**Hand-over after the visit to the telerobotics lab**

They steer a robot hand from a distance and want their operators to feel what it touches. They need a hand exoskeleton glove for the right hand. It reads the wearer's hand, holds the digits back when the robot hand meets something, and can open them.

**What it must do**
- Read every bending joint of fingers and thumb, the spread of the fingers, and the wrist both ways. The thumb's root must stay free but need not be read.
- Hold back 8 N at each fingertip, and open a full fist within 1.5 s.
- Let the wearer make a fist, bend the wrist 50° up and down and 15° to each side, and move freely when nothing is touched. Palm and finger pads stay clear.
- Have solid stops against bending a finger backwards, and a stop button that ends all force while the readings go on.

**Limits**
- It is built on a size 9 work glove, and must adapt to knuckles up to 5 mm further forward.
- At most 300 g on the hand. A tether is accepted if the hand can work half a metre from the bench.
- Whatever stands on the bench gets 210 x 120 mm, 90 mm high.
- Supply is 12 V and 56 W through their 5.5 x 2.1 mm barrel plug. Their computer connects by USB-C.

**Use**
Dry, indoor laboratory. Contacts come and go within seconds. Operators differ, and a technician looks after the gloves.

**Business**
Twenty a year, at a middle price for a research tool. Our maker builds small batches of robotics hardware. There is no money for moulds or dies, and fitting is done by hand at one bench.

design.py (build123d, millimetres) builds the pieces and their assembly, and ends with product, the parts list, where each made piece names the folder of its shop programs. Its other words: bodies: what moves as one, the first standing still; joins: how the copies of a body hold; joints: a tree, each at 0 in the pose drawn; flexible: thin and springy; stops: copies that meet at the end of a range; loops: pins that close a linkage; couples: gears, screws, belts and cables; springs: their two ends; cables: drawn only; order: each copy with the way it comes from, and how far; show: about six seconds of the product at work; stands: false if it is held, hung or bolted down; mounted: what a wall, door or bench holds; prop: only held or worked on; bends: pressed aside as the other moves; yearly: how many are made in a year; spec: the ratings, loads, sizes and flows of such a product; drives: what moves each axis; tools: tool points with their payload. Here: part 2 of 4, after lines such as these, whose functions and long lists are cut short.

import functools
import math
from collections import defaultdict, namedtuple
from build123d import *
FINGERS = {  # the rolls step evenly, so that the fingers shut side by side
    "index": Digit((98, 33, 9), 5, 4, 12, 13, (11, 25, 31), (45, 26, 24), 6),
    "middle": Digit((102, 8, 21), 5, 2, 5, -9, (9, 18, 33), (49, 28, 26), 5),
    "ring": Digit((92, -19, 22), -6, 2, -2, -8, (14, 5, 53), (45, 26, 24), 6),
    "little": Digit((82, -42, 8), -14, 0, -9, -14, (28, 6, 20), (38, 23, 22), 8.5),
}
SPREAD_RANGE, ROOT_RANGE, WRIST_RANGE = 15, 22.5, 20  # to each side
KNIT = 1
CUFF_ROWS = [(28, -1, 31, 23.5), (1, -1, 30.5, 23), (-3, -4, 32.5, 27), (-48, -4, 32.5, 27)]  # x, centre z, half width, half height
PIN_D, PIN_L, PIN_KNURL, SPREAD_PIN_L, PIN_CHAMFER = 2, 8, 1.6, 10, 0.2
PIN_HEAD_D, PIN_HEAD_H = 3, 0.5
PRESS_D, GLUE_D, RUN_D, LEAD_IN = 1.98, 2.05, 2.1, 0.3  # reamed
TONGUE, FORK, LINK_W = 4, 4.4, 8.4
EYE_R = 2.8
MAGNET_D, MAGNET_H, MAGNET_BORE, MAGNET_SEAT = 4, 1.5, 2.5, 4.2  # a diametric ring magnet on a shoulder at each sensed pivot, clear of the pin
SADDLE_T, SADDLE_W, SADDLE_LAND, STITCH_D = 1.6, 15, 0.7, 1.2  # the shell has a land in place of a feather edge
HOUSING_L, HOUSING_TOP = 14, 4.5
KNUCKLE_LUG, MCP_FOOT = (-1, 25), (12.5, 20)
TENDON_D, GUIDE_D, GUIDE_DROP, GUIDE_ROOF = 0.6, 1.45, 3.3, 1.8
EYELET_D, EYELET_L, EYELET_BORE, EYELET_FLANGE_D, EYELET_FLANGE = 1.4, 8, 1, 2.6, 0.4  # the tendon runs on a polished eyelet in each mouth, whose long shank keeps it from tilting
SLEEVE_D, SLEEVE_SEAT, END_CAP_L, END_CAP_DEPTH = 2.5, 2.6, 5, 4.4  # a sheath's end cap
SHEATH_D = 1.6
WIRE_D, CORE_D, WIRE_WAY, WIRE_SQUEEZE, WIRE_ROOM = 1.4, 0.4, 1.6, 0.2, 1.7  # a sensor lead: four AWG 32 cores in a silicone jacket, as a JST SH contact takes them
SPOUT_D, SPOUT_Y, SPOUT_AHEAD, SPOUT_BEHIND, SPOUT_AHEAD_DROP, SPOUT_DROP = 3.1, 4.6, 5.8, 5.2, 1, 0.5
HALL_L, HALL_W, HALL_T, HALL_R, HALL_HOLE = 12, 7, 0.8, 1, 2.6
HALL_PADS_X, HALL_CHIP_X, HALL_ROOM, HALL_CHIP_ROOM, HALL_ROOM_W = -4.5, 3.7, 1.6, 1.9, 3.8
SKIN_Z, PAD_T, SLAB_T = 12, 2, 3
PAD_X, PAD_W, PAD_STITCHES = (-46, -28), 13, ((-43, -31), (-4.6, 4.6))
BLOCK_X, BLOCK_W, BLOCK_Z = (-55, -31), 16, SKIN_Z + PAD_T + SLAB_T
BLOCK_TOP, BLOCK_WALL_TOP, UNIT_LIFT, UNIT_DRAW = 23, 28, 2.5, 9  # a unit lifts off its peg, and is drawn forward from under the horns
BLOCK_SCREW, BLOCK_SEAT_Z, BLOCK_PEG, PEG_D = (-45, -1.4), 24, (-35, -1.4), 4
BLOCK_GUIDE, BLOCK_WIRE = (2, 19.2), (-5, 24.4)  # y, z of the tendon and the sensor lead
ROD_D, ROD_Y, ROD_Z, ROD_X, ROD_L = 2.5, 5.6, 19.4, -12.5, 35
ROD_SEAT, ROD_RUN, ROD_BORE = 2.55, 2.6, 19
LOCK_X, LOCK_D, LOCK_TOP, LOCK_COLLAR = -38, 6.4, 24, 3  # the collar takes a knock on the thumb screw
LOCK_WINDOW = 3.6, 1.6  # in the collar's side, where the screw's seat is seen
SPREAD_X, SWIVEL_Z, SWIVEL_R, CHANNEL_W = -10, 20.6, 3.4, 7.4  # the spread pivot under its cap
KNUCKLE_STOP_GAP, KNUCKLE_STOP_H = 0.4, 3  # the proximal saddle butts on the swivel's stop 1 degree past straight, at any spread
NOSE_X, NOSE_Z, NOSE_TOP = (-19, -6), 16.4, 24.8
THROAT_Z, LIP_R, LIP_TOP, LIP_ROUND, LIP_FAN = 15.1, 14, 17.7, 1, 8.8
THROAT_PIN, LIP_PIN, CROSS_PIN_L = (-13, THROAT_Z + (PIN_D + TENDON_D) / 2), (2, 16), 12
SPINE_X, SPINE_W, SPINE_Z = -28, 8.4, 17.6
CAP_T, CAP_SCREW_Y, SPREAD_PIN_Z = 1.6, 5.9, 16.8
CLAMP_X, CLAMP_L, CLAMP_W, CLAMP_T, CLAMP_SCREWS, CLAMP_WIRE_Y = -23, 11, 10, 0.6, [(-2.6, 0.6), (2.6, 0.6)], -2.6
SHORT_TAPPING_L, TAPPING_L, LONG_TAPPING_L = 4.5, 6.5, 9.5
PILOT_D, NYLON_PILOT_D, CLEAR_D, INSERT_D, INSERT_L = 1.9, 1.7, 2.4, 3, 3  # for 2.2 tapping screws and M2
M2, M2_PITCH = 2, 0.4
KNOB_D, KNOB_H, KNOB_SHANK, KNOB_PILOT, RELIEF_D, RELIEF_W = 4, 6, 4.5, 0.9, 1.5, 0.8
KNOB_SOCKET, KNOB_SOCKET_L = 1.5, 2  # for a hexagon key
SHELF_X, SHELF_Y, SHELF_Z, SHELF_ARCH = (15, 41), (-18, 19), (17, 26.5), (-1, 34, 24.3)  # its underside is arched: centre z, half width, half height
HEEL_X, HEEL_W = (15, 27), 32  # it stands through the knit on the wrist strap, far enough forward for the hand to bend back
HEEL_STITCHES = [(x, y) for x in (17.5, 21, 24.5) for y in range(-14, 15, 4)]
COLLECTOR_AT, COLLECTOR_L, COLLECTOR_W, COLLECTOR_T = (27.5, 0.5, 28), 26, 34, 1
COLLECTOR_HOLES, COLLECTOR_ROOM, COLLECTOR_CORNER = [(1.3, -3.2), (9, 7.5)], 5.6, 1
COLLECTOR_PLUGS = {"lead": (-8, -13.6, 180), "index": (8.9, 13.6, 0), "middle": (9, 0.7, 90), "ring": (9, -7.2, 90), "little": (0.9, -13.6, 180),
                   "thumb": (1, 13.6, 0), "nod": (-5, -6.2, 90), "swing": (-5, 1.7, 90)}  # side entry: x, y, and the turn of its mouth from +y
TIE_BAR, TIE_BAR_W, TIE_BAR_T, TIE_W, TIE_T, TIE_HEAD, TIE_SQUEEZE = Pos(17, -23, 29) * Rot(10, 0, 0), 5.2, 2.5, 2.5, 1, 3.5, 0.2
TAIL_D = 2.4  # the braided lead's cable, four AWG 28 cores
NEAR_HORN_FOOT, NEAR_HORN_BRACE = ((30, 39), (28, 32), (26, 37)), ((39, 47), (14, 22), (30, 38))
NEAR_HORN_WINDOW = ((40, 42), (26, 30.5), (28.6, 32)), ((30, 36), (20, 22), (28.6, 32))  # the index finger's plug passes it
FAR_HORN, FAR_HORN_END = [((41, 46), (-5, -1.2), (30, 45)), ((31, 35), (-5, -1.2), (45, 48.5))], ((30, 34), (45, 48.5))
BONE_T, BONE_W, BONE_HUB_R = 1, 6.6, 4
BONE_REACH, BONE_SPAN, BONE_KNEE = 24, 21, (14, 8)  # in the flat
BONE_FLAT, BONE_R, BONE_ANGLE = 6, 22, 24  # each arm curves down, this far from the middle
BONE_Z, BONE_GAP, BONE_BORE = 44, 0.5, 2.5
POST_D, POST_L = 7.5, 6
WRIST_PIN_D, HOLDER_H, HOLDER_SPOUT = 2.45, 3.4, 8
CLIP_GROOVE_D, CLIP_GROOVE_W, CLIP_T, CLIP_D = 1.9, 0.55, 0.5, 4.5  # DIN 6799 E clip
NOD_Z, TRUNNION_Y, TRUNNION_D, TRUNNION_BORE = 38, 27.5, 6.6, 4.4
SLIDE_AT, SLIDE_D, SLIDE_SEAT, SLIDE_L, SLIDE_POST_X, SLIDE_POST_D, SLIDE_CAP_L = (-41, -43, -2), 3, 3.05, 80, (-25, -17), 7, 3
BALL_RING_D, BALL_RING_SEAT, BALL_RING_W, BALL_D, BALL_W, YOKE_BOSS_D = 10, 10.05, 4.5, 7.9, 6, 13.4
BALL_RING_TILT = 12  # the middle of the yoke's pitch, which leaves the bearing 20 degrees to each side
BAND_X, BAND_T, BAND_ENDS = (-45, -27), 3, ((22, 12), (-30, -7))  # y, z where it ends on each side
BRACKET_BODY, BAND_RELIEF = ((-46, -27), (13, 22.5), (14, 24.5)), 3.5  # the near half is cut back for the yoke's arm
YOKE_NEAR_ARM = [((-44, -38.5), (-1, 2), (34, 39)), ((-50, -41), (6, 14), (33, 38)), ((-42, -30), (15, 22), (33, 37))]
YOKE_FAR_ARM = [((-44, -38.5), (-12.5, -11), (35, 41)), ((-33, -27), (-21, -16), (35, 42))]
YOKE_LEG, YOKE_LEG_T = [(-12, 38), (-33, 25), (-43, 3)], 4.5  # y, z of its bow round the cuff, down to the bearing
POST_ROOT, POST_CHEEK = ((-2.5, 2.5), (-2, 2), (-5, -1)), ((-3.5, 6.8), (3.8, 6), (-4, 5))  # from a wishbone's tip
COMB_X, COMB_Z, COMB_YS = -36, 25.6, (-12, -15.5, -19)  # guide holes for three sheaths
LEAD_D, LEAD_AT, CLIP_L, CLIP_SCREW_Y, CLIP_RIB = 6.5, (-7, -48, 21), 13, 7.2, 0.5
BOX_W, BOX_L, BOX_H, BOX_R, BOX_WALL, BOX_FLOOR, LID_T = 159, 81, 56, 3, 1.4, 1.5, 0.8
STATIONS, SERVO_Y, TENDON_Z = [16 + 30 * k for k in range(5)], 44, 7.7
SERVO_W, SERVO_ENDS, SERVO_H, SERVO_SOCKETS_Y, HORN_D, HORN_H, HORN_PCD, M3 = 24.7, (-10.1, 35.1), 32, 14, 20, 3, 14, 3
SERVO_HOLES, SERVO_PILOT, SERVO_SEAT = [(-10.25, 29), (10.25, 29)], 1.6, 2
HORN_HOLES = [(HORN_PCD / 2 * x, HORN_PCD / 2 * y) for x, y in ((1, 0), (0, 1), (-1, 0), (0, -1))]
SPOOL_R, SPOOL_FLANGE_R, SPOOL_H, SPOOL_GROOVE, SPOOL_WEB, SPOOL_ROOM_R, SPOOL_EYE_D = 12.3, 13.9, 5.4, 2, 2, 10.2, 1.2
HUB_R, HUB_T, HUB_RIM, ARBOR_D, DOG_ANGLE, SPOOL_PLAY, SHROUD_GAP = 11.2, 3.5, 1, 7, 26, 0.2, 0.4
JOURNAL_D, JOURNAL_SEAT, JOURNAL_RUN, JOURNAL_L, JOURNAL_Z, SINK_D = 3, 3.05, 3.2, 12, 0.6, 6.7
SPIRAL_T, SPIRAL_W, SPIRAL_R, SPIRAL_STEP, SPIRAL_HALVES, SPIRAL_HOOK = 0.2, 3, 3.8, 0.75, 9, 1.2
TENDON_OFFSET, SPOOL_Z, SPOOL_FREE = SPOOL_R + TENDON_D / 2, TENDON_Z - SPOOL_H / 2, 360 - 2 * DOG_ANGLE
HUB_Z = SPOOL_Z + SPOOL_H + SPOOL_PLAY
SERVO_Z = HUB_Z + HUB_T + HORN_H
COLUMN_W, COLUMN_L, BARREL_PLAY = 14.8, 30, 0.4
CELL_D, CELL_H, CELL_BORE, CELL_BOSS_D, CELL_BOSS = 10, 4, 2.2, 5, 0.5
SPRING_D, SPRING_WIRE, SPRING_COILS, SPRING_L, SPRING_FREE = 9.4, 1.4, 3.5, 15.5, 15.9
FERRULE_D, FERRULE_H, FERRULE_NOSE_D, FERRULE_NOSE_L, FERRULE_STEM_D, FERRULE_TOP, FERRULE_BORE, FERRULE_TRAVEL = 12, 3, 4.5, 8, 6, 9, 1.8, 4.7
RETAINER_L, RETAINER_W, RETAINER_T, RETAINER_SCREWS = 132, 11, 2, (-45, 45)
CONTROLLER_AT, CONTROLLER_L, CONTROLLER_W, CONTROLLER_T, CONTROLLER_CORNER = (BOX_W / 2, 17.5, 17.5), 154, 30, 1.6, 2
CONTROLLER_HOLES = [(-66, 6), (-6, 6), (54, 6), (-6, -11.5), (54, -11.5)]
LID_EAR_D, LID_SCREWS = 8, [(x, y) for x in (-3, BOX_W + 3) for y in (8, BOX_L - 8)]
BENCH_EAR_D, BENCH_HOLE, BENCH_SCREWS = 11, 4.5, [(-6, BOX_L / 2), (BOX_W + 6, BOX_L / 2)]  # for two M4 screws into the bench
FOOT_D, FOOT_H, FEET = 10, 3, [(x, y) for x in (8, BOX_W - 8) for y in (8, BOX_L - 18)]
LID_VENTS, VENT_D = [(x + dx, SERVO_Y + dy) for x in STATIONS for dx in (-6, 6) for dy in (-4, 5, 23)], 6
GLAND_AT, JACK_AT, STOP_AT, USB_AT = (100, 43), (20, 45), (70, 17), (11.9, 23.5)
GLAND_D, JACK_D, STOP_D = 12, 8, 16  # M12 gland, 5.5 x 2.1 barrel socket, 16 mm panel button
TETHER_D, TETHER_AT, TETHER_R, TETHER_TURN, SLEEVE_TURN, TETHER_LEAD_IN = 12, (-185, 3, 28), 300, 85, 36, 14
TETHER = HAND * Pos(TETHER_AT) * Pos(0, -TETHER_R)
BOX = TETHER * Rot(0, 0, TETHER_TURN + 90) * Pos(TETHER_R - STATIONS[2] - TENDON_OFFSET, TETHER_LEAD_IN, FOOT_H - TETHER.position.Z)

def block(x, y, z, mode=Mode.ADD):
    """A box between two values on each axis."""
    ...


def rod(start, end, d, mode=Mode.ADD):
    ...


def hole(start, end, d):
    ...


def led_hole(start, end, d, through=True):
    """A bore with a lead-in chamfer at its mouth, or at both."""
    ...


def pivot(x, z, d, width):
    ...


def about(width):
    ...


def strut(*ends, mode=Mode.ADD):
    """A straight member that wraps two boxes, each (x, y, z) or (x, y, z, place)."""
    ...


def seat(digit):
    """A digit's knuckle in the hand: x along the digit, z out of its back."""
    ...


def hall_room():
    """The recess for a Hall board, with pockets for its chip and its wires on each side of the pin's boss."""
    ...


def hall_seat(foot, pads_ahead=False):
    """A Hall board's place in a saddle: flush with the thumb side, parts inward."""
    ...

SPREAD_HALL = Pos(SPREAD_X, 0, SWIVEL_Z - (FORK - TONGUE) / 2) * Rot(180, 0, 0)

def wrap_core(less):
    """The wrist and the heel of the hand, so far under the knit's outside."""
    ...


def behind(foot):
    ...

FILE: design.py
# ======================================================================== knuckle units

def make_knuckle_block():
    """Screwed to the plate. It takes the sheath's thrust. The nose butts on it through a spacer, and the thumb screw keeps the rods in."""
    x0, x1 = BLOCK_X
    with BuildPart() as part:
        block(BLOCK_X, about(BLOCK_W), (BLOCK_Z, BLOCK_TOP))
        block((x0, x0 + 2.4), about(BLOCK_W), (BLOCK_Z, BLOCK_WALL_TOP))
        chamfer(part.edges().filter_by(Axis.X).group_by(Axis.Z)[-1], 1.5)
        rod((LOCK_X, ROD_Y, BLOCK_Z), (LOCK_X, ROD_Y, LOCK_TOP + LOCK_COLLAR), LOCK_D)
        hole((LOCK_X, ROD_Y, LOCK_TOP), (LOCK_X, ROD_Y, LOCK_TOP + LOCK_COLLAR), KNOB_D + 0.4)
        with Locations((LOCK_X, ROD_Y, LOCK_TOP)):
            block(about(LOCK_WINDOW[0]), (0, LOCK_D), (0, LOCK_WINDOW[1]), Mode.SUBTRACT)
        rod((*BLOCK_PEG, BLOCK_Z - 2), (*BLOCK_PEG, BLOCK_Z), PEG_D)
        rod((*BLOCK_SCREW, BLOCK_TOP), (*BLOCK_SCREW, BLOCK_SEAT_Z), 5.6)
        hole((*BLOCK_SCREW, BLOCK_Z), (*BLOCK_SCREW, BLOCK_SEAT_Z), CLEAR_D)
        for y in about(2 * ROD_Y):
            led_hole((x1, y, ROD_Z), (x1 - ROD_BORE, y, ROD_Z), ROD_RUN, False)
        hole((LOCK_X, ROD_Y, LOCK_TOP - INSERT_L), (LOCK_X, ROD_Y, LOCK_TOP), INSERT_D)
        hole((LOCK_X, ROD_Y, ROD_Z), (LOCK_X, ROD_Y, LOCK_TOP), CLEAR_D)
        hole((x0, *BLOCK_GUIDE), (x1, *BLOCK_GUIDE), GUIDE_D)
        led_hole((x0, *BLOCK_GUIDE), (x0 + END_CAP_L, *BLOCK_GUIDE), SLEEVE_SEAT, False)
        # An open notch, so that the sensor lead is laid in with its plug on
        block((x0, x0 + 3), (BLOCK_WIRE[0] - WIRE_D / 2, BLOCK_WIRE[0] + WIRE_D / 2), (BLOCK_WIRE[1] - WIRE_D / 2, BLOCK_WALL_TOP), Mode.SUBTRACT)
    return part.part


def make_length_spacer():
    """It hangs on the rods and sets the finger's length. This one is for size 9; the rods' reach allows 2 mm less to 6 mm more."""
    with BuildPart() as spacer:
        with BuildSketch():
            with Locations((0, (BLOCK_Z + BLOCK_TOP) / 2 - ROD_Z + 0.1)):
                Rectangle(BLOCK_W, BLOCK_TOP - BLOCK_Z - 0.2)
            with Locations((ROD_Y, 0), (-ROD_Y, 0)):
                Circle(ROD_D / 2 + 0.15, mode=Mode.SUBTRACT)
            with Locations((BLOCK_GUIDE[0], BLOCK_GUIDE[1] - ROD_Z)):
                Circle(EYELET_FLANGE_D / 2 + 0.1, mode=Mode.SUBTRACT)
                Rectangle(EYELET_FLANGE_D + 0.2, BLOCK_W, align=(Align.CENTER, Align.MAX), mode=Mode.SUBTRACT)
        extrude(amount=SPINE_X - BLOCK_X[1])
    return spacer.part


def make_knuckle_nose():
    """Carries the spread pivot and its Hall board. The channel's walls stop the swivel's tail. Its foot stands on a pad and ends in a lip for the tendon."""
    floor = SPREAD_HALL.position.Z
    front = SPREAD_X + HOUSING_L / 2
    sole, wires = SKIN_Z + PAD_T, floor - HALL_T - WIRE_ROOM
    wire_y = CLAMP_WIRE_Y - WIRE_WAY / 2, CLAMP_WIRE_Y + WIRE_WAY / 2
    with BuildPart() as part:
        rod((SPREAD_X, 0, sole), (SPREAD_X, 0, LIP_TOP), 2 * LIP_R)
        fillet(part.edges().filter_by(GeomType.CIRCLE).sort_by(Axis.Z)[-1], LIP_ROUND)
        block((NOSE_X[0], LIP_R), about(PAD_W), (sole, LIP_TOP), Mode.INTERSECT)
        rod(*((LIP_PIN[0], y, LIP_PIN[1]) for y in about(CROSS_PIN_L)), 2 * (LIP_PIN[1] - sole) - 0.2)
        with BuildSketch(Plane.XY.offset(NOSE_Z)):
            with Locations((sum(NOSE_X) / 2, 0)):
                RectangleRounded(NOSE_X[1] - NOSE_X[0], BLOCK_W + 0.6, 2)
        extrude(amount=NOSE_TOP - NOSE_Z)
        block((NOSE_X[1], front), about(HALL_W + 2), (NOSE_Z, floor))
        # A rib on each side of the tendon's fan carries the lip's pin back to the cheeks
        with BuildSketch(Plane.XZ.offset(LIP_FAN / 2), Plane.XZ.offset(-PAD_W / 2)):
            Polygon((SPREAD_X, NOSE_Z), (LIP_PIN[0], NOSE_Z), (LIP_PIN[0], LIP_TOP), (SPREAD_X, NOSE_TOP), align=None)
        extrude(amount=(PAD_W - LIP_FAN) / 2)
        block((SPINE_X, NOSE_X[0]), about(SPINE_W), (SPINE_Z, NOSE_TOP))
        block((SPREAD_X - 7.6, front), about(CHANNEL_W), (floor, NOSE_TOP), Mode.SUBTRACT)
        add(hall_room().moved(SPREAD_HALL), mode=Mode.SUBTRACT)
        led_hole((SPREAD_X, 0, floor - HALL_T), (SPREAD_X, 0, SPREAD_PIN_Z), GLUE_D, False)
        for side in (1, -1):
            hole((SPREAD_X, side * CAP_SCREW_Y, NOSE_TOP), (SPREAD_X, side * CAP_SCREW_Y, NOSE_TOP + CAP_T - TAPPING_L - 0.6), PILOT_D)
            led_hole((NOSE_X[0], side * ROD_Y, ROD_Z), (ROD_X, side * ROD_Y, ROD_Z), ROD_SEAT, False)
        for x, y in CLAMP_SCREWS:
            hole((CLAMP_X + x, y, NOSE_TOP), (CLAMP_X + x, y, NOSE_TOP + CLAMP_T - SHORT_TAPPING_L - 0.8), PILOT_D)
        # The tendon's way: a groove in the sole up to the spread axis, then a fan out to the lip
        half = GUIDE_D / 2
        strut(((SPINE_X - 1, SPINE_X), (BLOCK_GUIDE[0] - half, BLOCK_GUIDE[0] + half), (sole, BLOCK_GUIDE[1] + 0.3)),
              ((THROAT_PIN[0], SPREAD_X), about(GUIDE_D), (sole, THROAT_Z + half)), mode=Mode.SUBTRACT)
        strut(((SPREAD_X - 1, SPREAD_X), about(GUIDE_D), (THROAT_Z - TENDON_D, THROAT_Z + half)),
              ((LIP_PIN[0], LIP_PIN[0] + 0.5), about(LIP_FAN), (LIP_PIN[1] + 0.3, LIP_TOP + 0.5)), mode=Mode.SUBTRACT)
        block((front, LIP_R), about(LIP_FAN), (LIP_PIN[1] + 0.3, LIP_TOP + 1), Mode.SUBTRACT)
        block((LIP_PIN[0] + 0.6, LIP_R), about(LIP_FAN), (sole, LIP_TOP), Mode.SUBTRACT)
        hole(*((LIP_PIN[0], y, LIP_PIN[1]) for y in about(BLOCK_W)), GLUE_D)
        hole(*((THROAT_PIN[0], y, THROAT_PIN[1]) for y in about(BLOCK_W + 2)), GLUE_D)
        # The sensor lead is bonded in a channel under the board, and squeezed under the clamp
        block((front, NOSE_X[0]), wire_y, (wires, floor), Mode.SUBTRACT)
        block((NOSE_X[0] - 3, SPREAD_X - 5), wire_y, (wires, NOSE_TOP), Mode.SUBTRACT)
        block((SPINE_X, NOSE_X[0]), wire_y, (NOSE_TOP - WIRE_D + WIRE_SQUEEZE, NOSE_TOP), Mode.SUBTRACT)
    return part.part


def make_swivel():
    """Its tail stops the spread. Its front stops a straight finger, so that crank and arch carry none of the tendon's pull."""
    swing = math.radians(SPREAD_RANGE)
    tail = SPREAD_X - (CHANNEL_W / 2 - TONGUE / 2 * math.cos(swing)) / math.sin(swing)
    x, z = KNUCKLE_LUG
    top = SWIVEL_Z + TONGUE
    stop, stop_top = behind(MCP_FOOT) - KNUCKLE_STOP_GAP, SWIVEL_Z + KNUCKLE_STOP_H
    with BuildPart() as part:
        with BuildSketch(Plane.XZ):
            Polygon((tail, SWIVEL_Z + 0.8), (SPREAD_X - SWIVEL_R, SWIVEL_Z + 0.8), (SPREAD_X - 2, SWIVEL_Z), (stop, SWIVEL_Z), (stop, stop_top), (x, top), (tail, top), align=None)
            with Locations(KNUCKLE_LUG):
                Circle(EYE_R)
        extrude(amount=TONGUE / 2, both=True)
        rod((SPREAD_X, 0, SWIVEL_Z), (SPREAD_X, 0, top), 2 * SWIVEL_R)
        hole((SPREAD_X, 0, SWIVEL_Z), (SPREAD_X, 0, SWIVEL_Z + MAGNET_H), MAGNET_SEAT)
        led_hole((SPREAD_X, 0, top), (SPREAD_X, 0, SWIVEL_Z), RUN_D, False)
        pivot(x, z, RUN_D, TONGUE)
    return part.part


def make_swivel_cap():
    with BuildPart() as cap:
        with BuildSketch():
            SlotOverall(BLOCK_W + 2, 6.6, rotation=90)
            Circle(RUN_D / 2, mode=Mode.SUBTRACT)
            with Locations((0, CAP_SCREW_Y), (0, -CAP_SCREW_Y)):
                Circle(CLEAR_D / 2, mode=Mode.SUBTRACT)
        extrude(amount=CAP_T)
    return cap.part


def make_wire_clamp():
    with BuildPart() as clamp:
        with BuildSketch():
            RectangleRounded(CLAMP_L, CLAMP_W, 1)
            with Locations(CLAMP_SCREWS):
                Circle(CLEAR_D / 2, mode=Mode.SUBTRACT)
        extrude(amount=CLAMP_T)
    return clamp.part


def make_thumb_screw():
    """M2 with a tall knurled head, set with threadlocker: it locks a block's rod, or holds a wishbone's tip, which its plain pilot locates."""
    with BuildPart() as screw:
        Cylinder(KNOB_D / 2, KNOB_H, align=(Align.CENTER, Align.CENTER, Align.MIN))
        chamfer(screw.edges().group_by(Axis.Z)[-1], LEAD_IN)
        rod((0, 0, 0), (0, 0, -KNOB_PILOT), M2)
        rod((0, 0, -KNOB_PILOT), (0, 0, -KNOB_PILOT - RELIEF_W), RELIEF_D)
        rod((0, 0, -KNOB_PILOT - RELIEF_W), (0, 0, -KNOB_SHANK), M2)
        chamfer(screw.edges().group_by(Axis.Z)[0], LEAD_IN)
        with BuildSketch(Plane.XY.offset(KNOB_H)):
            RegularPolygon(KNOB_SOCKET / 2, 6, major_radius=False)
        extrude(amount=-KNOB_SOCKET_L, mode=Mode.SUBTRACT)
        hole((0, 0, KNOB_H), (0, 0, KNOB_H - KNOB_SOCKET_L - 0.5), KNOB_SOCKET)
    return screw.part


def make_pad():
    with BuildPart() as pad:
        with BuildSketch():
            RectangleRounded(PAD_X[1] - PAD_X[0], PAD_W, 2)
        extrude(amount=PAD_T)
    return pad.part


# ======================================================================== wrist

BONE_BEND = math.radians(BONE_ANGLE) * (BONE_R + BONE_T / 2)
FRONT_BONE, REAR_BONE = Pos(0, 0, BONE_Z), Pos(0, 0, BONE_Z + BONE_T + BONE_GAP) * Rot(0, 0, 180)


def bone_fold(v, side=1):
    """Where the wishbone's flat lies at v from its middle line, once it is curved."""
    turn = BONE_ANGLE * min((v - BONE_FLAT) / BONE_BEND, 1)
    return Pos(0, side * BONE_FLAT, -BONE_R) * Rot(-side * turn, 0, 0) * Pos(0, -side * min(v, BONE_FLAT + BONE_BEND), BONE_R)


def bone_tip(side):
    return bone_fold(BONE_SPAN, side) * Pos(BONE_REACH, side * BONE_SPAN, 0)


def wishbone_flat():
    with BuildSketch() as flat:
        for side in (1, -1):
            SlotArc(ThreePointArc((0, 0), (BONE_KNEE[0], side * BONE_KNEE[1]), (BONE_REACH, side * BONE_SPAN), mode=Mode.PRIVATE), BONE_W)
        Circle(BONE_HUB_R)
        fillet(flat.vertices().filter_by(lambda v: abs(v.Y) < 0.01 and v.X > BONE_HUB_R), 1)
        with Locations((BONE_REACH, BONE_SPAN), (BONE_REACH, -BONE_SPAN)):
            Circle(GLUE_D / 2, mode=Mode.SUBTRACT)
        Circle(BONE_BORE / 2, mode=Mode.SUBTRACT)
    return flat.sketch


def make_wishbone():
    flat = wishbone_flat()
    with BuildPart() as bone:
        with BuildSketch():
            add(flat)
            Rectangle(4 * BONE_REACH, 2 * BONE_FLAT, mode=Mode.INTERSECT)
        extrude(amount=BONE_T)
        for side in (1, -1):
            ribs = []
            for v in (BONE_FLAT + BONE_BEND * k / 4 for k in range(5)):
                across = flat.face().intersect(Edge.make_line((-BONE_REACH, side * v), (2 * BONE_REACH, side * v)))
                ribs.append(bone_fold(v, side) * Face.extrude(across.edges()[0], (0, 0, BONE_T)).outer_wire())
            add(Solid.make_loft(ribs))
            with BuildSketch(mode=Mode.PRIVATE) as tip:
                add(flat)
                with Locations((0, side * (BONE_FLAT + BONE_BEND + BONE_SPAN / 2))):
                    Rectangle(4 * BONE_REACH, BONE_SPAN, mode=Mode.INTERSECT)
            add(bone_fold(BONE_SPAN, side) * Solid.extrude(tip.face(), (0, 0, BONE_T)))
    return bone.part


WRIST_GRIP = 2 * BONE_T + 2 * BONE_GAP + HOLDER_H + 0.1
WRIST_PIN_L = WRIST_GRIP + CLIP_GROOVE_W + 0.5 + MAGNET_H
NOD = Pos(BONE_REACH, 0, NOD_Z)
NOD_LUG_Y = TRUNNION_Y + FORK / 2
NOD_HOUSING = NOD * Pos(0, -NOD_LUG_Y) * Rot(0, -90, 0)  # on end, behind the far post
SWING_HALL = Pos(0, 0, -HOLDER_H) * Rot(0, 0, 180)
BALL_RING = Pos(SLIDE_AT) * Rot(0, 90 - BALL_RING_TILT, 0)


def make_wrist_pin():
    with BuildPart() as pin:
        Cylinder(KNOB_D / 2, KNOB_H, align=(Align.CENTER, Align.CENTER, Align.MIN))
        chamfer(pin.edges().group_by(Axis.Z)[-1], LEAD_IN)
        rod((0, 0, 0), (0, 0, -WRIST_PIN_L), WRIST_PIN_D)
        chamfer(pin.edges().group_by(Axis.Z)[0], PIN_CHAMFER)
        with BuildSketch(Plane.XY.offset(-WRIST_GRIP)):
            Circle(WRIST_PIN_D)
            Circle(CLIP_GROOVE_D / 2, mode=Mode.SUBTRACT)
        extrude(amount=-CLIP_GROOVE_W, mode=Mode.SUBTRACT)
    return pin.part


def make_sensor_holder():
    """Bonded under the front wishbone. It lengthens the pin's bearing, and takes a Hall board with the copper inward and its lead in a spout."""
    with BuildPart() as holder:
        with BuildSketch():
            RectangleRounded(HOUSING_L, 2 * HOUSING_TOP, 2)
            with Locations((-HALL_PADS_X, 0)):
                Rectangle(SPOUT_D + 0.3, HOLDER_SPOUT, align=(Align.CENTER, Align.MAX))
        extrude(amount=-HOLDER_H)
        add(hall_room().moved(SWING_HALL), mode=Mode.SUBTRACT)
        hole((0, 0, 0), (0, 0, -HOLDER_H), HALL_HOLE)
        led_hole(*((-HALL_PADS_X, y, -HOLDER_H / 2) for y in (-HOLDER_SPOUT, 0)), WIRE_WAY, False)
    return holder.part


def post(at):
    """The boss under a wishbone's tip, with the room above it and the hole for its insert."""
    point = lambda z: (at * Pos(0, 0, z)).position
    rod(point(0), point(-POST_L), POST_D)
    hole(point(0), point(20), POST_D + 0.6)
    hole(point(0), point(-KNOB_SHANK), INSERT_D)


def make_wrist_trunnion():
    """A post of the front wishbone, with a stub that runs on a pin. The far one carries the nod's magnet."""
    with BuildPart() as trunnion:
        rod((0, BONE_SPAN - 2, 0), (0, TRUNNION_Y, 0), TRUNNION_D)
        post(NOD.inverse() * FRONT_BONE * bone_tip(1))
        hole((0, TRUNNION_Y, 0), (0, TRUNNION_Y - TRUNNION_BORE, 0), RUN_D)
        hole((0, TRUNNION_Y, 0), (0, TRUNNION_Y - MAGNET_H, 0), MAGNET_SEAT)
    return trunnion.part


def make_wrist_yoke():
    """Two arms from the rear wishbone's tips, and a leg round the far side of the cuff to the seat of the spherical bearing."""
    near, far = REAR_BONE * bone_tip(-1), REAR_BONE * bone_tip(1)
    along = lambda z: (BALL_RING * Pos(0, 0, z)).position
    leg_x = YOKE_FAR_ARM[0][0]
    with BuildPart() as yoke:
        with BuildSketch(Plane.YZ.offset(leg_x[0])):
            SlotArc(Edge.make_three_point_arc(*YOKE_LEG), YOKE_LEG_T)
        extrude(amount=leg_x[1] - leg_x[0])
        rod(along(-BALL_RING_W / 2 - 0.8), along(BALL_RING_W / 2), YOKE_BOSS_D)
        strut(YOKE_FAR_ARM[0], YOKE_NEAR_ARM[0])
        strut(*YOKE_NEAR_ARM[:2])
        strut(*YOKE_NEAR_ARM[1:])
        strut(YOKE_NEAR_ARM[2], (*POST_ROOT, near))
        strut(*YOKE_FAR_ARM)
        strut(YOKE_FAR_ARM[1], (*POST_ROOT, far))
        strut((*POST_CHEEK, far), (*POST_ROOT, far))
        for at in (near, far):
            post(at)
            above = (at * Pos(0, 0, BONE_T / 2)).position
            hole(above, above + Vector(1, 0, 1) * 2 * POST_L, BONE_W)  # room for the wishbone's arm
        hole(along(-BALL_RING_W / 2), along(BALL_RING_D), BALL_RING_SEAT)
        hole(along(-BALL_RING_D), along(0), BALL_RING_D - 1.2)
    return yoke.part

def make_dorsal_plate():
    """A slab under each knuckle block, webs between them, a shelf for the collector, a heel on the wrist strap and two horns for the trunnions."""
    seats = [seat(finger) for finger in FINGERS.values()]
    slab_x, slab_z, edge = (BLOCK_X[0], BLOCK_X[1] + 3), (SKIN_Z + PAD_T, BLOCK_Z), BLOCK_W / 2 + 1
    inner, slab_end = (slab_z[0] + 0.2, slab_z[1] - 0.2), (slab_x[0] - 2.5, slab_x[0] + 3)
    web_x, shelf_front, top = (slab_x[0] + 1, slab_x[1] - 8), (SHELF_X[1] - 2, SHELF_X[1] + 2), SHELF_Z[1]
    lug_y = NOD_LUG_Y - TONGUE / 2, NOD_LUG_Y + TONGUE / 2
    with BuildPart() as plate:
        block(SHELF_X, SHELF_Y, SHELF_Z)
        for at in seats[1:3]:
            y = 0.8 * (at * Pos(slab_x[0], 0, BLOCK_Z)).position.Y
            strut((slab_end, (-edge + 1, edge - 1), inner, at), (shelf_front, (y - 6, y + 6), (top - 2, top)))
        strut((slab_end, (-edge, 0), inner, seats[0]), ((SHELF_X[0] + 6, SHELF_X[1]), (SHELF_Y[1] - 3, SHELF_Y[1]), (SHELF_Z[0] + 3, top)))
        strut((slab_end, (1, edge), inner, seats[3]), ((SHELF_X[0] + 1, SHELF_X[0] + 14), (SHELF_Y[0], SHELF_Y[0] + 3), (SHELF_Z[0] + 3, top)))
        with BuildSketch(Plane.YZ.offset(SHELF_X[0] - 1)):
            with Locations((0, SHELF_ARCH[0])):
                Ellipse(*SHELF_ARCH[1:])
        extrude(amount=SHELF_X[1] - SHELF_X[0] + 2, mode=Mode.SUBTRACT)
        with BuildPart():
            block(HEEL_X, about(HEEL_W), SHELF_Z)
            add(wrap_core(KNIT), mode=Mode.SUBTRACT)
        for a, b in zip(seats, seats[1:]):
            strut((web_x, (-edge - 1.5, -edge + 1), inner, a), (web_x, (edge - 1, edge + 1.5), inner, b))
        # Horns: a plain lug on the near side, and the nod's sensor housing on the far side
        strut(NEAR_HORN_FOOT, ((BONE_REACH - 1, BONE_REACH + 2), lug_y, (NOD_Z - 4, NOD_Z + 1)))
        strut(((NEAR_HORN_FOOT[0][1] - 5, NEAR_HORN_FOOT[0][1]), *NEAR_HORN_FOOT[1:]), NEAR_HORN_BRACE)
        strut(NEAR_HORN_FOOT, (slab_end, (-edge, -edge + 4), inner, seats[0]))
        rod(*((BONE_REACH, y, NOD_Z) for y in lug_y), TRUNNION_D)
        far_y, (end_x, end_z) = (-lug_y[1], -lug_y[0]), FAR_HORN_END
        strut(*FAR_HORN)
        strut(FAR_HORN[1], (end_x, far_y, end_z))
        strut((end_x, far_y, end_z), ((BONE_REACH, BONE_REACH + HOUSING_TOP), far_y, (NOD_Z + 2, NOD_Z + HOUSING_L / 2)))
        strut(*NEAR_HORN_WINDOW, mode=Mode.SUBTRACT)
        with BuildSketch(Plane.XZ.offset(NOD_LUG_Y)):
            with Locations((BONE_REACH, NOD_Z)):
                RectangleRounded(2 * HOUSING_TOP, HOUSING_L, 1.5)
        extrude(amount=TONGUE / 2, both=True)
        add(hall_room().moved(NOD_HOUSING * hall_seat((0, 0), True)), mode=Mode.SUBTRACT)
        hole(*((NOD_HOUSING * Pos(SPOUT_BEHIND, y)).position for y in about(TONGUE)), WIRE_WAY)
        for side in (1, -1):
            led_hole(*((BONE_REACH, side * y, NOD_Z) for y in reversed(lug_y)), PRESS_D, False)
            hole(*((BONE_REACH, side * y, NOD_Z) for y in (lug_y[1], lug_y[1] + 2)), PIN_HEAD_D + 0.6)
        # Room for the blocks and the collector
        for at in seats:
            with Locations(at):
                block((BLOCK_X[0] - 0.5, 0), about(BLOCK_W + 1), (BLOCK_Z - 1, BLOCK_WALL_TOP + UNIT_LIFT + 0.5), Mode.SUBTRACT)
                block((LOCK_X - LOCK_D, 0), (0, ROD_Y + LOCK_D / 2 + 0.4), (BLOCK_Z - 0.1, BLOCK_WALL_TOP), Mode.SUBTRACT)
        with Locations(Pos(COLLECTOR_AT)):
            block(about(COLLECTOR_L + 1.2), about(COLLECTOR_W + 1.2), (top - COLLECTOR_AT[2], COLLECTOR_ROOM), Mode.SUBTRACT)
            for x, y, turn in COLLECTOR_PLUGS.values():
                with Locations(Pos(x, y) * Rot(0, 0, turn)):
                    block(about(7), (0, 10), (COLLECTOR_T - 0.2, COLLECTOR_ROOM), Mode.SUBTRACT)
        with Locations(TIE_BAR):
            block(about(TIE_BAR_W + 2 * TIE_T + 1), about(TIE_W + 0.6), (-TIE_BAR_T - TIE_T - 0.5, 0), Mode.SUBTRACT)
            block(about(TIE_BAR_W), about(TIE_W + 3), (-TIE_BAR_T, 0))
            block(about(TIE_BAR_W), (-TIE_W / 2 - 1.5, -TIE_W / 2 - 0.3), (-TIE_BAR_T - TIE_T, 0))
        strut((about(TIE_BAR_W), (TIE_W / 2 + 0.3, TIE_W / 2 + 1.5), (-TIE_BAR_T - TIE_T, 0), TIE_BAR), ((SHELF_X[0], SHELF_X[0] + 7), (SHELF_Y[0], SHELF_Y[0] + 0.6), (top - 5, top)))
        for at in seats:
            with Locations(at):
                block(slab_x, (-edge, edge), slab_z)
        with Locations(seats):
            hole(*((*BLOCK_SCREW, z) for z in slab_z), INSERT_D)
            hole(*((*BLOCK_PEG, z) for z in slab_z), PEG_D + 0.3)
            # Stitch holes, with a groove that sinks the thread under the block
            for y in PAD_STITCHES[1]:
                for x in PAD_STITCHES[0]:
                    hole(*((x, y, z) for z in slab_z), STITCH_D + 0.3)
                block(PAD_STITCHES[0], (y - STITCH_D / 2, y + STITCH_D / 2), (BLOCK_Z - 0.5, BLOCK_Z), Mode.SUBTRACT)
        with Locations(HEEL_STITCHES):
            hole(*((0, 0, z) for z in SHELF_Z), STITCH_D + 0.3)
        for x, y in COLLECTOR_HOLES:
            x, y = x + COLLECTOR_AT[0], y + COLLECTOR_AT[1]
            rod((x, y, top), (x, y, COLLECTOR_AT[2]), INSERT_D + 3.4)
            hole((x, y, COLLECTOR_AT[2] - INSERT_L - 0.8), (x, y, COLLECTOR_AT[2]), INSERT_D)
    return plate.part


def make_collector_board():
    with BuildPart() as board:
        with BuildSketch():
            RectangleRounded(COLLECTOR_L, COLLECTOR_W, COLLECTOR_CORNER)
            with Locations(COLLECTOR_HOLES):
                Circle(CLEAR_D / 2, mode=Mode.SUBTRACT)
        extrude(amount=COLLECTOR_T)
    return board.part


CLIP_FOOT = LEAD_AT[2] - LEAD_D / 2


def make_wrist_bracket():
    """Stitched through the cuff to its strap. It carries the yoke's rod, a comb for the sheaths and the seat of the lead's clip, and none of the tendons' pull."""
    _, z, half_width, half_height = CUFF_ROWS[-1]
    _, rod_y, rod_z = SLIDE_AT
    x, y, _ = LEAD_AT
    (near_y, near_z), (far_y, far_z) = BAND_ENDS
    with BuildPart() as bracket:
        with BuildSketch(Plane.YZ.offset(BAND_X[0])):
            with Locations((0, z)):
                Ellipse(half_width + BAND_T, half_height + BAND_T)
            Polygon((near_y, near_z), (near_y, half_width), (rod_y, half_width), (rod_y, far_z), (far_y, far_z), (0, near_z), align=None, mode=Mode.INTERSECT)
        extrude(amount=BAND_X[1] - BAND_X[0])
        block(*BRACKET_BODY)
        chamfer(bracket.edges().filter_by(Axis.X).group_by(Axis.Z)[-1], 1.5)
        block((BAND_X[1] - BAND_RELIEF, BAND_X[1]), (0, half_width), (0, half_width), Mode.SUBTRACT)
        # The rod's post stands on a tab of the band, and carries the clip's seat
        post_z = rod_z - SLIDE_POST_D / 2, rod_z + SLIDE_POST_D / 2
        block((BAND_X[1], SLIDE_POST_X[1]), (-half_width - BAND_T, far_y), (far_z, post_z[1] + SLIDE_POST_D))
        block(SLIDE_POST_X, (rod_y, far_y), post_z)
        rod((SLIDE_POST_X[0], rod_y, rod_z), (SLIDE_POST_X[1] + SLIDE_D, rod_y, rod_z), SLIDE_POST_D)
        strut(((SLIDE_POST_X[0] + 2, SLIDE_POST_X[1]), (rod_y - 2, -half_width - 1), (post_z[1] - 1, post_z[1])),
              ((x - CLIP_L / 2, x + CLIP_L / 2), (y - LEAD_D / 2 - 1.6, y + CLIP_SCREW_Y + 3), (CLIP_FOOT - 5.5, CLIP_FOOT)))
        led_hole(*((post_x, rod_y, rod_z) for post_x in SLIDE_POST_X), SLIDE_SEAT, False)
        block((COMB_X - 3, COMB_X + 3), (COMB_YS[-1] - 2.5, COMB_YS[0] + 2.2), (15, COMB_Z + 2.2))
        with BuildSketch(Plane.YZ.offset(BAND_X[0] - 10)):
            with Locations((0, z)):
                Ellipse(half_width, half_height)
        extrude(amount=60, mode=Mode.SUBTRACT)
        for comb_y in COMB_YS:
            hole((BAND_X[0] - 10, comb_y, COMB_Z), (BAND_X[1], comb_y, COMB_Z), SHEATH_D + 0.6)
        for dx in (-3, 3):
            hole((x + dx, y + CLIP_SCREW_Y, CLIP_FOOT), (x + dx, y + CLIP_SCREW_Y, CLIP_FOOT - 5), NYLON_PILOT_D)
        for stitch_x in (BAND_X[0] + 2.5, BAND_X[1] - BAND_RELIEF - 2.5):
            for stitch_y in (-23, -4, 10):
                hole((stitch_x, stitch_y, 10), (stitch_x, stitch_y, 26.5), STITCH_D)
            hole((stitch_x, far_y, rod_z), (stitch_x, rod_y, rod_z), STITCH_D)
    return bracket.part


def make_lead_clip():
    """Arches over the braided lead, and squeezes it on the bracket with a rib."""
    with BuildPart() as clip:
        with BuildSketch(Plane.YZ):
            with Locations((0, LEAD_D / 2)):
                Circle(LEAD_D / 2 + 1.6)
            Rectangle(LEAD_D + 3.2, LEAD_D / 2, align=(Align.CENTER, Align.MIN))
            Rectangle(CLIP_SCREW_Y + 3, 2, align=Align.MIN)
            Rectangle(40, 10, align=(Align.CENTER, Align.MAX), mode=Mode.SUBTRACT)
            with Locations((0, 0)):
                SlotCenterToCenter(LEAD_D, LEAD_D, rotation=90, mode=Mode.SUBTRACT)
        extrude(amount=CLIP_L / 2, both=True)
        block(about(2), about(LEAD_D - 2), (LEAD_D - CLIP_RIB, LEAD_D + 0.5))
        for dx in (-3, 3):
            hole((dx, CLIP_SCREW_Y, 0), (dx, CLIP_SCREW_Y, 2), CLEAR_D)
            hole((dx, CLIP_SCREW_Y, 2), (dx, CLIP_SCREW_Y, 12), 4.5)
    return clip.part


# ======================================================================== drive box

UPRIGHT = (Align.CENTER, Align.CENTER, Align.MIN)
CELL_Y = FERRULE_H + SPRING_L
RETAINER_X = STATIONS[2] + TENDON_OFFSET


def make_box_tray():
    seat_y, stations = SERVO_Y + SERVO_HOLES[0][1], [(x, 0) for x in STATIONS]
    with BuildPart() as tray:
        with BuildSketch():
            RectangleRounded(BOX_W, BOX_L, BOX_R, align=Align.MIN)
        extrude(amount=BOX_H)
        for x, y in LID_SCREWS:
            rod((x, y, BOX_H - LID_EAR_D), (x, y, BOX_H), LID_EAR_D)
            hole((x, y, BOX_H), (x, y, BOX_H - LID_EAR_D), M3 + 1)
        with BuildSketch(Plane.XY.offset(0.5 - FOOT_H)):
            with Locations([(x + BENCH_EAR_D / 4 * (1 if x < 0 else -1), y) for x, y in BENCH_SCREWS]):
                SlotCenterToCenter(BENCH_EAR_D / 2, BENCH_EAR_D)
            with Locations(BENCH_SCREWS):
                Circle(BENCH_HOLE / 2, mode=Mode.SUBTRACT)
        extrude(amount=FOOT_H + BOX_FLOOR)
        with BuildSketch(Plane.XY.offset(BOX_FLOOR)):
            with Locations((BOX_WALL, BOX_WALL)):
                RectangleRounded(BOX_W - 2 * BOX_WALL, BOX_L - 2 * BOX_WALL, BOX_R - BOX_WALL, align=Align.MIN)
        extrude(amount=BOX_H, mode=Mode.SUBTRACT)
        # For each digit: a shroud that keeps the tendon on its spool, a barrel for ferrule, spring and load cell, and the servo's seat on a cross wall
        block((0, BOX_W), (seat_y - BOX_WALL / 2, seat_y + BOX_WALL / 2), (0, SERVO_Z))
        with Locations(stations):
            rod((0, SERVO_Y, 0), (0, SERVO_Y, HUB_Z), 2 * (SPOOL_FLANGE_R + SHROUD_GAP + 1.2))
            rod((TENDON_OFFSET, 0, TENDON_Z), (TENDON_OFFSET, COLUMN_L, TENDON_Z), COLUMN_W)
            for x, _ in SERVO_HOLES:
                rod((x, seat_y, 0), (x, seat_y, SERVO_Z), 7)
                side = math.copysign(1, x)
                block((side * (SERVO_W / 2 + 0.2), side * (SERVO_W / 2 + 2.7)), (seat_y - 2, seat_y + 2), (SERVO_Z - 3, SERVO_Z + 4))
        for dx in RETAINER_SCREWS:
            rod((RETAINER_X + dx, 0, TENDON_Z), (RETAINER_X + dx, LONG_TAPPING_L, TENDON_Z), 5.6)
        for dx, dy in CONTROLLER_HOLES:
            x, y = CONTROLLER_AT[0] + dx, CONTROLLER_AT[1] + dy
            rod((x, y, 0), (x, y, CONTROLLER_AT[2]), 5.6)
            hole((x, y, CONTROLLER_AT[2]), (x, y, CONTROLLER_AT[2] - TAPPING_L), NYLON_PILOT_D)
        for dx in RETAINER_SCREWS:
            hole((RETAINER_X + dx, 0, TENDON_Z), (RETAINER_X + dx, LONG_TAPPING_L - RETAINER_T + 1, TENDON_Z), NYLON_PILOT_D)
        with Locations(stations):
            hole((0, SERVO_Y, BOX_FLOOR), (0, SERVO_Y, HUB_Z), 2 * (SPOOL_FLANGE_R + SHROUD_GAP))
            rod((0, SERVO_Y, 0), (0, SERVO_Y, SPOOL_Z - SPOOL_PLAY), ARBOR_D + 4)
            led_hole((0, SERVO_Y, SPOOL_Z - SPOOL_PLAY), (0, SERVO_Y, 0), JOURNAL_RUN, False)
            # The ferrule's collar stops on the barrel's shoulder. The load cell drops in from above with its lead, against a boss
            line = lambda y: (TENDON_OFFSET, y, TENDON_Z)
            led_hole(line(0), line(FERRULE_H + FERRULE_TRAVEL), FERRULE_D + BARREL_PLAY, False)
            hole(line(0), line(CELL_Y + CELL_H + CELL_BOSS), CELL_D + BARREL_PLAY)
            with Locations(line(CELL_Y)):
                block(about(CELL_D + BARREL_PLAY), (-BARREL_PLAY, CELL_H + CELL_BOSS), (0, COLUMN_W), Mode.SUBTRACT)
            rod(line(CELL_Y + CELL_H), line(CELL_Y + CELL_H + CELL_BOSS), CELL_BOSS_D)
            hole(line(0), line(SERVO_Y), CELL_BORE)
            for x, _ in SERVO_HOLES:
                hole((x, seat_y, 0), (x, seat_y, SERVO_Z), CLEAR_D)
                hole((x, seat_y, 0), (x, seat_y, SERVO_Z - SERVO_SEAT), 4.6)
            # Vents behind the servo
            with Locations([(x, 0) for x in (-9, -3, 3, 9)]):
                block(about(3.5), (BOX_L - BOX_WALL, BOX_L), (SERVO_Z + 3, SERVO_Z + SERVO_H), Mode.SUBTRACT)
        hole((GLAND_AT[0], 0, GLAND_AT[1]), (GLAND_AT[0], BOX_WALL, GLAND_AT[1]), GLAND_D + 0.3)
        hole((BOX_W, *JACK_AT), (BOX_W - BOX_WALL, *JACK_AT), JACK_D + 0.3)
        # Window for a USB-C plug
        block((0, BOX_WALL), (USB_AT[0] - 6.5, USB_AT[0] + 6.5), (USB_AT[1] - 4, USB_AT[1] + 4), Mode.SUBTRACT)
    return tray.part


def make_box_lid():
    with BuildPart() as lid:
        with BuildSketch():
            RectangleRounded(BOX_W, BOX_L, BOX_R, align=Align.MIN)
            with Locations([(BOX_W / 2, y) for _, y in LID_SCREWS[:2]]):
                SlotCenterToCenter(LID_SCREWS[-1][0] - LID_SCREWS[0][0], LID_EAR_D)
            fillet(vertices().filter_by(lambda v: v.X in (0, BOX_W) and min(abs(abs(v.Y - y) - LID_EAR_D / 2) for _, y in LID_SCREWS) < 0.01), 0.5)
            with Locations(LID_SCREWS):
                Circle(1.7, mode=Mode.SUBTRACT)
            with Locations(STOP_AT):
                Circle(STOP_D / 2 + 0.15, mode=Mode.SUBTRACT)
            with Locations(LID_VENTS):
                Circle(VENT_D / 2, mode=Mode.SUBTRACT)
        extrude(amount=LID_T)
    return lid.part


def make_retainer():
    with BuildPart() as plate:
        with BuildSketch():
            RectangleRounded(RETAINER_L, RETAINER_W, 2)
            with Locations([(x - STATIONS[2], 0) for x in STATIONS]):
                Circle(FERRULE_NOSE_D / 2 + 0.15, mode=Mode.SUBTRACT)
            with Locations([(x, 0) for x in RETAINER_SCREWS]):
                Circle(CLEAR_D / 2, mode=Mode.SUBTRACT)
        extrude(amount=RETAINER_T)
    return plate.part


def dog(inner, start, z):
    """A tooth from a radius out to the spool's rim, between two heights."""
    with BuildSketch(Plane.XY.offset(z[0]), mode=Mode.PRIVATE) as tooth:
        Circle(SPOOL_FLANGE_R)
        Circle(inner, mode=Mode.SUBTRACT)
        Polygon((0, 0), *(Vector(2 * SPOOL_FLANGE_R, 0).rotate(Axis.Z, a) for a in (start, start + DOG_ANGLE)), align=None, mode=Mode.INTERSECT)
    add(Solid.extrude(Pos(0, 0, z[0]) * tooth.sketch_local.face(), (0, 0, z[1] - z[0])))


def make_spool():
    with BuildPart() as spool:
        Cylinder(SPOOL_FLANGE_R, SPOOL_H, align=UPRIGHT)
        with BuildSketch(Plane.XY.offset((SPOOL_H - SPOOL_GROOVE) / 2)):
            Circle(2 * SPOOL_FLANGE_R)
            Circle(SPOOL_R, mode=Mode.SUBTRACT)
        extrude(amount=SPOOL_GROOVE, mode=Mode.SUBTRACT)
        dog(HUB_R + 0.3, 0, (SPOOL_H, SPOOL_H + HUB_T - 0.5))
        hole((0, 0, SPOOL_WEB), (0, 0, SPOOL_H), 2 * SPOOL_ROOM_R)
        led_hole((0, 0, SPOOL_WEB), (0, 0, 0), ARBOR_D + 0.3, False)
        block((0, -SPOOL_ROOM_R - SPIRAL_HOOK), about(0.6), (SPOOL_WEB, SPOOL_H), Mode.SUBTRACT)
        # After a dead turn the tendon goes down through the web, and is knotted under it
        hole((0, SPOOL_R + 0.4, SPOOL_H / 2), (0, SPOOL_R - 2.8, -0.8), SPOOL_EYE_D)
    return spool.part


ARBOR_L = SPOOL_H + SPOOL_PLAY
JOURNAL_DEPTH = JOURNAL_Z + JOURNAL_L - SPOOL_Z


def make_spool_hub():
    """Screwed to the horn, which its rim centres. A dowel in its arbor runs in the tray, so that the spool isn't overhung."""
    with BuildPart() as hub:
        Cylinder(HUB_R, HUB_T + HUB_RIM, align=UPRIGHT)
        dog(HUB_R - 0.5, -DOG_ANGLE, (0, HUB_T))
        hole((0, 0, HUB_T), (0, 0, HUB_T + HUB_RIM), HORN_D + 0.3)
        rod((0, 0, 0), (0, 0, -ARBOR_L), ARBOR_D)
        chamfer(hub.edges().group_by(Axis.Z)[0], LEAD_IN)
        led_hole((0, 0, -ARBOR_L), (0, 0, JOURNAL_DEPTH - ARBOR_L), JOURNAL_SEAT, False)
        block((SPIRAL_R - SPIRAL_HOOK - 0.1, ARBOR_D / 2), about(0.6), (-ARBOR_L, 0), Mode.SUBTRACT)
        with Locations(Plane.XY.rotated((180, 0, 0))):
            with Locations(HORN_HOLES):
                CounterSinkHole(M3 / 2 + 0.2, SINK_D / 2, HUB_T, 90)
    return hub.part


def make_ferrule():
    """The sheath's end cap is bonded in its nose. It rides on the spring, which its stem guides; its collar is the overload stop."""
    with BuildPart() as ferrule:
        rod((0, 0, -FERRULE_NOSE_L), (0, 0, 0), FERRULE_NOSE_D)
        rod((0, 0, 0), (0, 0, FERRULE_H), FERRULE_D)
        rod((0, 0, FERRULE_H), (0, 0, FERRULE_TOP), FERRULE_STEM_D)
        chamfer(ferrule.edges().group_by(Axis.Z)[0] + ferrule.edges().group_by(Axis.Z)[-1], LEAD_IN)
        hole((0, 0, -FERRULE_NOSE_L), (0, 0, END_CAP_L - FERRULE_NOSE_L), SLEEVE_SEAT)
        hole((0, 0, -FERRULE_NOSE_L), (0, 0, FERRULE_TOP), FERRULE_BORE)
    return ferrule.part


def make_ring(outer, bore, height):
    with BuildPart() as ring:
        Cylinder(outer / 2, height, align=UPRIGHT)
        hole((0, 0, 0), (0, 0, height), bore)
    return ring.part


def make_spring():
    return make_ring(SPRING_D, SPRING_D - 2 * SPRING_WIRE, SPRING_L)


def make_controller_board():
    with BuildPart() as board:
        with BuildSketch():
            RectangleRounded(CONTROLLER_L, CONTROLLER_W, CONTROLLER_CORNER)
            with Locations(CONTROLLER_HOLES):
                Circle(CLEAR_D / 2, mode=Mode.SUBTRACT)
        extrude(amount=CONTROLLER_T)
    return board.part


# ======================================================================== bought parts

def make_servo_case():
    with BuildPart() as case:
        with BuildSketch():
            with Locations((0, sum(SERVO_ENDS) / 2)):
                RectangleRounded(SERVO_W, SERVO_ENDS[1] - SERVO_ENDS[0], 2)
        extrude(amount=SERVO_H)
        hole((0, 0, 0), (0, 0, 4), 6.05)
        block(about(20.4), (SERVO_SOCKETS_Y - 2.5, SERVO_SOCKETS_Y + 2.5), (SERVO_H - 4, SERVO_H), Mode.SUBTRACT)
        for x, y in SERVO_HOLES:
            hole((x, y, 0), (x, y, 4.5), SERVO_PILOT)
    return case.part


def make_servo_horn():
    with BuildPart() as horn:
        rod((0, 0, -HORN_H), (0, 0, -0.2), HORN_D)
        rod((0, 0, -0.2), (0, 0, 4), 6)
        for x, y in HORN_HOLES:
            hole((x, y, -HORN_H), (x, y, 0), M3)
    return horn.part


def make_spiral_spring():
    """Half turns about two centres, clockwise outward, with a hook at each end."""
    last = SPIRAL_R + (SPIRAL_HALVES - 1) * SPIRAL_STEP
    with BuildPart() as spring:
        with BuildSketch():
            for k in range(SPIRAL_HALVES):
                r = SPIRAL_R + k * SPIRAL_STEP
                with BuildSketch():
                    with Locations((k % 2 * SPIRAL_STEP, 0)):
                        Circle(r + SPIRAL_T / 2)
                        Circle(r - SPIRAL_T / 2, mode=Mode.SUBTRACT)
                        Rectangle(4 * r, 2 * r, align=(Align.CENTER, Align.MIN if k % 2 else Align.MAX), mode=Mode.INTERSECT)
            with Locations((SPIRAL_R - (SPIRAL_HOOK - SPIRAL_T) / 2, 0), (-last - (SPIRAL_HOOK - SPIRAL_T) / 2, 0)):
                Rectangle(SPIRAL_HOOK, SPIRAL_T)
        extrude(amount=SPIRAL_W)
    return spring.part


def make_eyelet():
    with BuildPart() as eyelet:
        add(make_turned((EYELET_D, -EYELET_L, 0), (EYELET_FLANGE_D, 0, EYELET_FLANGE), bore=(EYELET_BORE, -EYELET_L, EYELET_FLANGE)))
        fillet(eyelet.edges().group_by(Axis.Z)[-1].sort_by(SortBy.RADIUS)[0], EYELET_FLANGE + 0.1)
    return eyelet.part


def make_bearing_ring():
    with BuildPart() as ring:
        Cylinder(BALL_RING_D / 2, BALL_RING_W)
        Sphere(BALL_D / 2 + 0.02, mode=Mode.SUBTRACT)
    return ring.part


def make_bearing_ball():
    with BuildPart() as ball:
        Sphere(BALL_D / 2)
        Box(BALL_D + 1, BALL_D + 1, BALL_W, mode=Mode.INTERSECT)
        Cylinder(SLIDE_D / 2 + 0.03, BALL_W, mode=Mode.SUBTRACT)
    return ball.part


def make_countersunk_screw(d, length):
    with BuildPart() as screw:
        rod((0, 0, 0), (0, 0, -length), d)
        chamfer(screw.edges().group_by(Axis.Z)[0], 0.1 * d)
        add(Solid.make_cone(SINK_D / 2, d / 2, (SINK_D - d) / 2, Plane((0, 0, 0), z_dir=(0, 0, -1))))
        with BuildSketch():
            RegularPolygon(d / 3, 6, major_radius=False)
        extrude(amount=-0.4 * d, mode=Mode.SUBTRACT)
    return screw.part


def make_pin(d, length):
    with BuildPart() as pin:
        Cylinder(d / 2, length, align=UPRIGHT)
        chamfer(pin.edges().filter_by(GeomType.CIRCLE), d / 10)
    return pin.part


def make_screw(d, length, head_d, head_h, tapping=False):
    """A tapping screw with a cross recess, or a machine screw with a hexagon socket."""
    with BuildPart() as screw:
        Cylinder(head_d / 2, head_h, align=UPRIGHT)
        chamfer(screw.edges().group_by(Axis.Z)[-1], 0.38 * head_h if tapping or head_h < d else 0.15)
        rod((0, 0, 0), (0, 0, -length), d)
        chamfer(screw.edges().group_by(Axis.Z)[0], *((0.8 * d, d / 2 - 0.2) if tapping else (0.12 * d,)), reference=screw.faces().filter_by(GeomType.CYLINDER).sort_by(Axis.Z)[0] if tapping else None)
        with BuildSketch(Plane.XY.offset(head_h)):
            if tapping:
                Rectangle(d, 0.5)
                Rectangle(0.5, d)
            else:
                RegularPolygon(0.36 * d, 6, major_radius=False)
        extrude(amount=-0.55 * head_h, mode=Mode.SUBTRACT)
    return screw.part


def make_insert(d, length):
    with BuildPart() as insert:
        rod((0, 0, 0), (0, 0, -length), d + 1)
        hole((0, 0, 0), (0, 0, -length), d)
    return insert.part


def make_nut(d, flats, height):
    with BuildPart() as nut:
        with BuildSketch():
            RegularPolygon(flats / 2, 6, major_radius=False)
            Circle(d / 2, mode=Mode.SUBTRACT)
        extrude(amount=height)
    return nut.part


def make_e_clip():
    with BuildPart() as clip:
        add(make_ring(CLIP_D, CLIP_GROOVE_D, CLIP_T))
        block((0, 3), about(1.6), (0, CLIP_T), Mode.SUBTRACT)
    return clip.part


def make_turned(*steps, bore=None):
    """A bought part of round steps: (diameter, from z, to z)."""
    with BuildPart() as part:
        for d, z0, z1 in steps:
            rod((0, 0, z0), (0, 0, z1), d)
        if bore:
            hole((0, 0, bore[1]), (0, 0, bore[2]), bore[0])
    return part.part


def make_cable_tie():
    """Drawn tight round the plate's bar and the leads on it, with its head toward the wrist."""
    with BuildPart() as tie:
        with BuildSketch(Plane.XZ):
            for more, mode in ((TIE_T, Mode.ADD), (0, Mode.SUBTRACT)):
                half, under_bar = TIE_BAR_W / 2 + more, -TIE_BAR_T - more
                low, high = (d - TIE_SQUEEZE + more for d in (WIRE_D, TAIL_D))
                Polygon((-half, under_bar), (half, under_bar), (half, high), (TAIL_D / 3, high), (-half, low), align=None, mode=mode)
        extrude(amount=TIE_W / 2, both=True)
        block((-TIE_BAR_W / 2 - TIE_HEAD, -TIE_BAR_W / 2 - TIE_T / 2), about(TIE_HEAD), (-TIE_HEAD, 0))
    return tie.part


def make_end_cap():
    with BuildPart() as cap:
        add(make_ring(SLEEVE_D, TENDON_D + 0.3, END_CAP_L))
        hole((0, 0, 0), (0, 0, END_CAP_DEPTH), SHEATH_D + 0.05)
    return cap.part


def make_gland():
    with BuildPart() as gland:
        add(make_turned((GLAND_D, -8, 5.5), (16.7, 5.5, 17), (14, 17, 22)))
        add(make_nut(LEAD_D, 15, 3.5))
        hole((0, 0, -8), (0, 0, 22), LEAD_D)
    return gland.part


# ======================================================================== where everything goes

places, bodies = defaultdict(list), defaultdict(list, forearm=[])
joins, joints, loops, couples, stops, springs, drives, tools, cables, loads = ([] for _ in range(10))
glove = []
X, Y, Z = Vector(1, 0, 0), Vector(0, 1, 0), Vector(0, 0, 1)


def put(piece, at, body):
    places[piece].append(at)
    name = f"{piece}-{len(places[piece])}"
    bodies[body].append(name)
    return name


def point(at, *xyz):
    return tuple((at * Pos(*xyz)).position)


def heading(at, way):
    return tuple((at * Pos(Vector(way).normalized())).position - at.position)


def step(copies, at=None, way=Z, travel=25):
    copies = [copies] if isinstance(copies, str) else list(copies)
    return {"put": copies, **({"from": heading(at, way), "travel": travel} if at else {})}


def grouped(name, steps, at, way=Z, travel=40):
    return [{"group": name, "steps": steps}, step("@" + name, at, way, travel)]


def hinge(name, on, moves, at, axis=Y, **more):
    joints.append({"name": name, "type": "hinge", "on": on, "moves": moves, "at": point(at), "axis": heading(at, axis), **more})


def via(body, at, xyz, way):
    return [body, point(at, *xyz), heading(at, way)]


def cable(d, finish, through):
    cables.append({"d": d, "finish": finish, "through": through})


def lead(through, finishes, d, rows=1):
    """Wires side by side along one way, in one row or two."""
    ways = [Vector(way) for _, _, way in through]
    sides = [ways[0].cross(Z if abs(ways[0].Z) < 0.9 else X).normalized()]
    for a, b in zip(ways, ways[1:]):
        turn = a.cross(b)
        sides.append(sides[-1].rotate(Axis((0, 0, 0), turn), a.get_angle(b)) if turn.length > 1e-6 else sides[-1])
    for k, finish in enumerate(finishes):
        shift, rise = (d * (n - (count - 1) / 2) for n, count in zip(divmod(k, rows), (len(finishes) // rows, rows)))
        cable(d, finish, [[body, tuple(Vector(xyz) + side * shift + side.cross(Vector(way)) * rise), way] for (body, xyz, way), side in zip(through, sides)])


def sensor_lead(through, finish="black rubber"):
    """3.3 V, ground, data and clock in one jacket."""
    cable(WIRE_D, finish, through)
    lead(through, ("red plastic", "black rubber", "white plastic", "green plastic"), CORE_D, rows=2)


def tether(side, up):
    """A way through the tether's sleeve toward the forearm, off its middle. The arc falls to the box in an easy S."""
    fall, run = TETHER.position.Z - BOX.position.Z - TENDON_Z, TETHER_R * math.radians(TETHER_TURN)
    shares = [turn / TETHER_TURN for turn in (SLEEVE_TURN, SLEEVE_TURN / 2, 0)]
    return [via("forearm", TETHER * Rot(0, 0, s * TETHER_TURN), (0, TETHER_R + side, up - fall * s * s * (3 - 2 * s)), (run, 0, 6 * fall * s * (1 - s))) for s in shares]
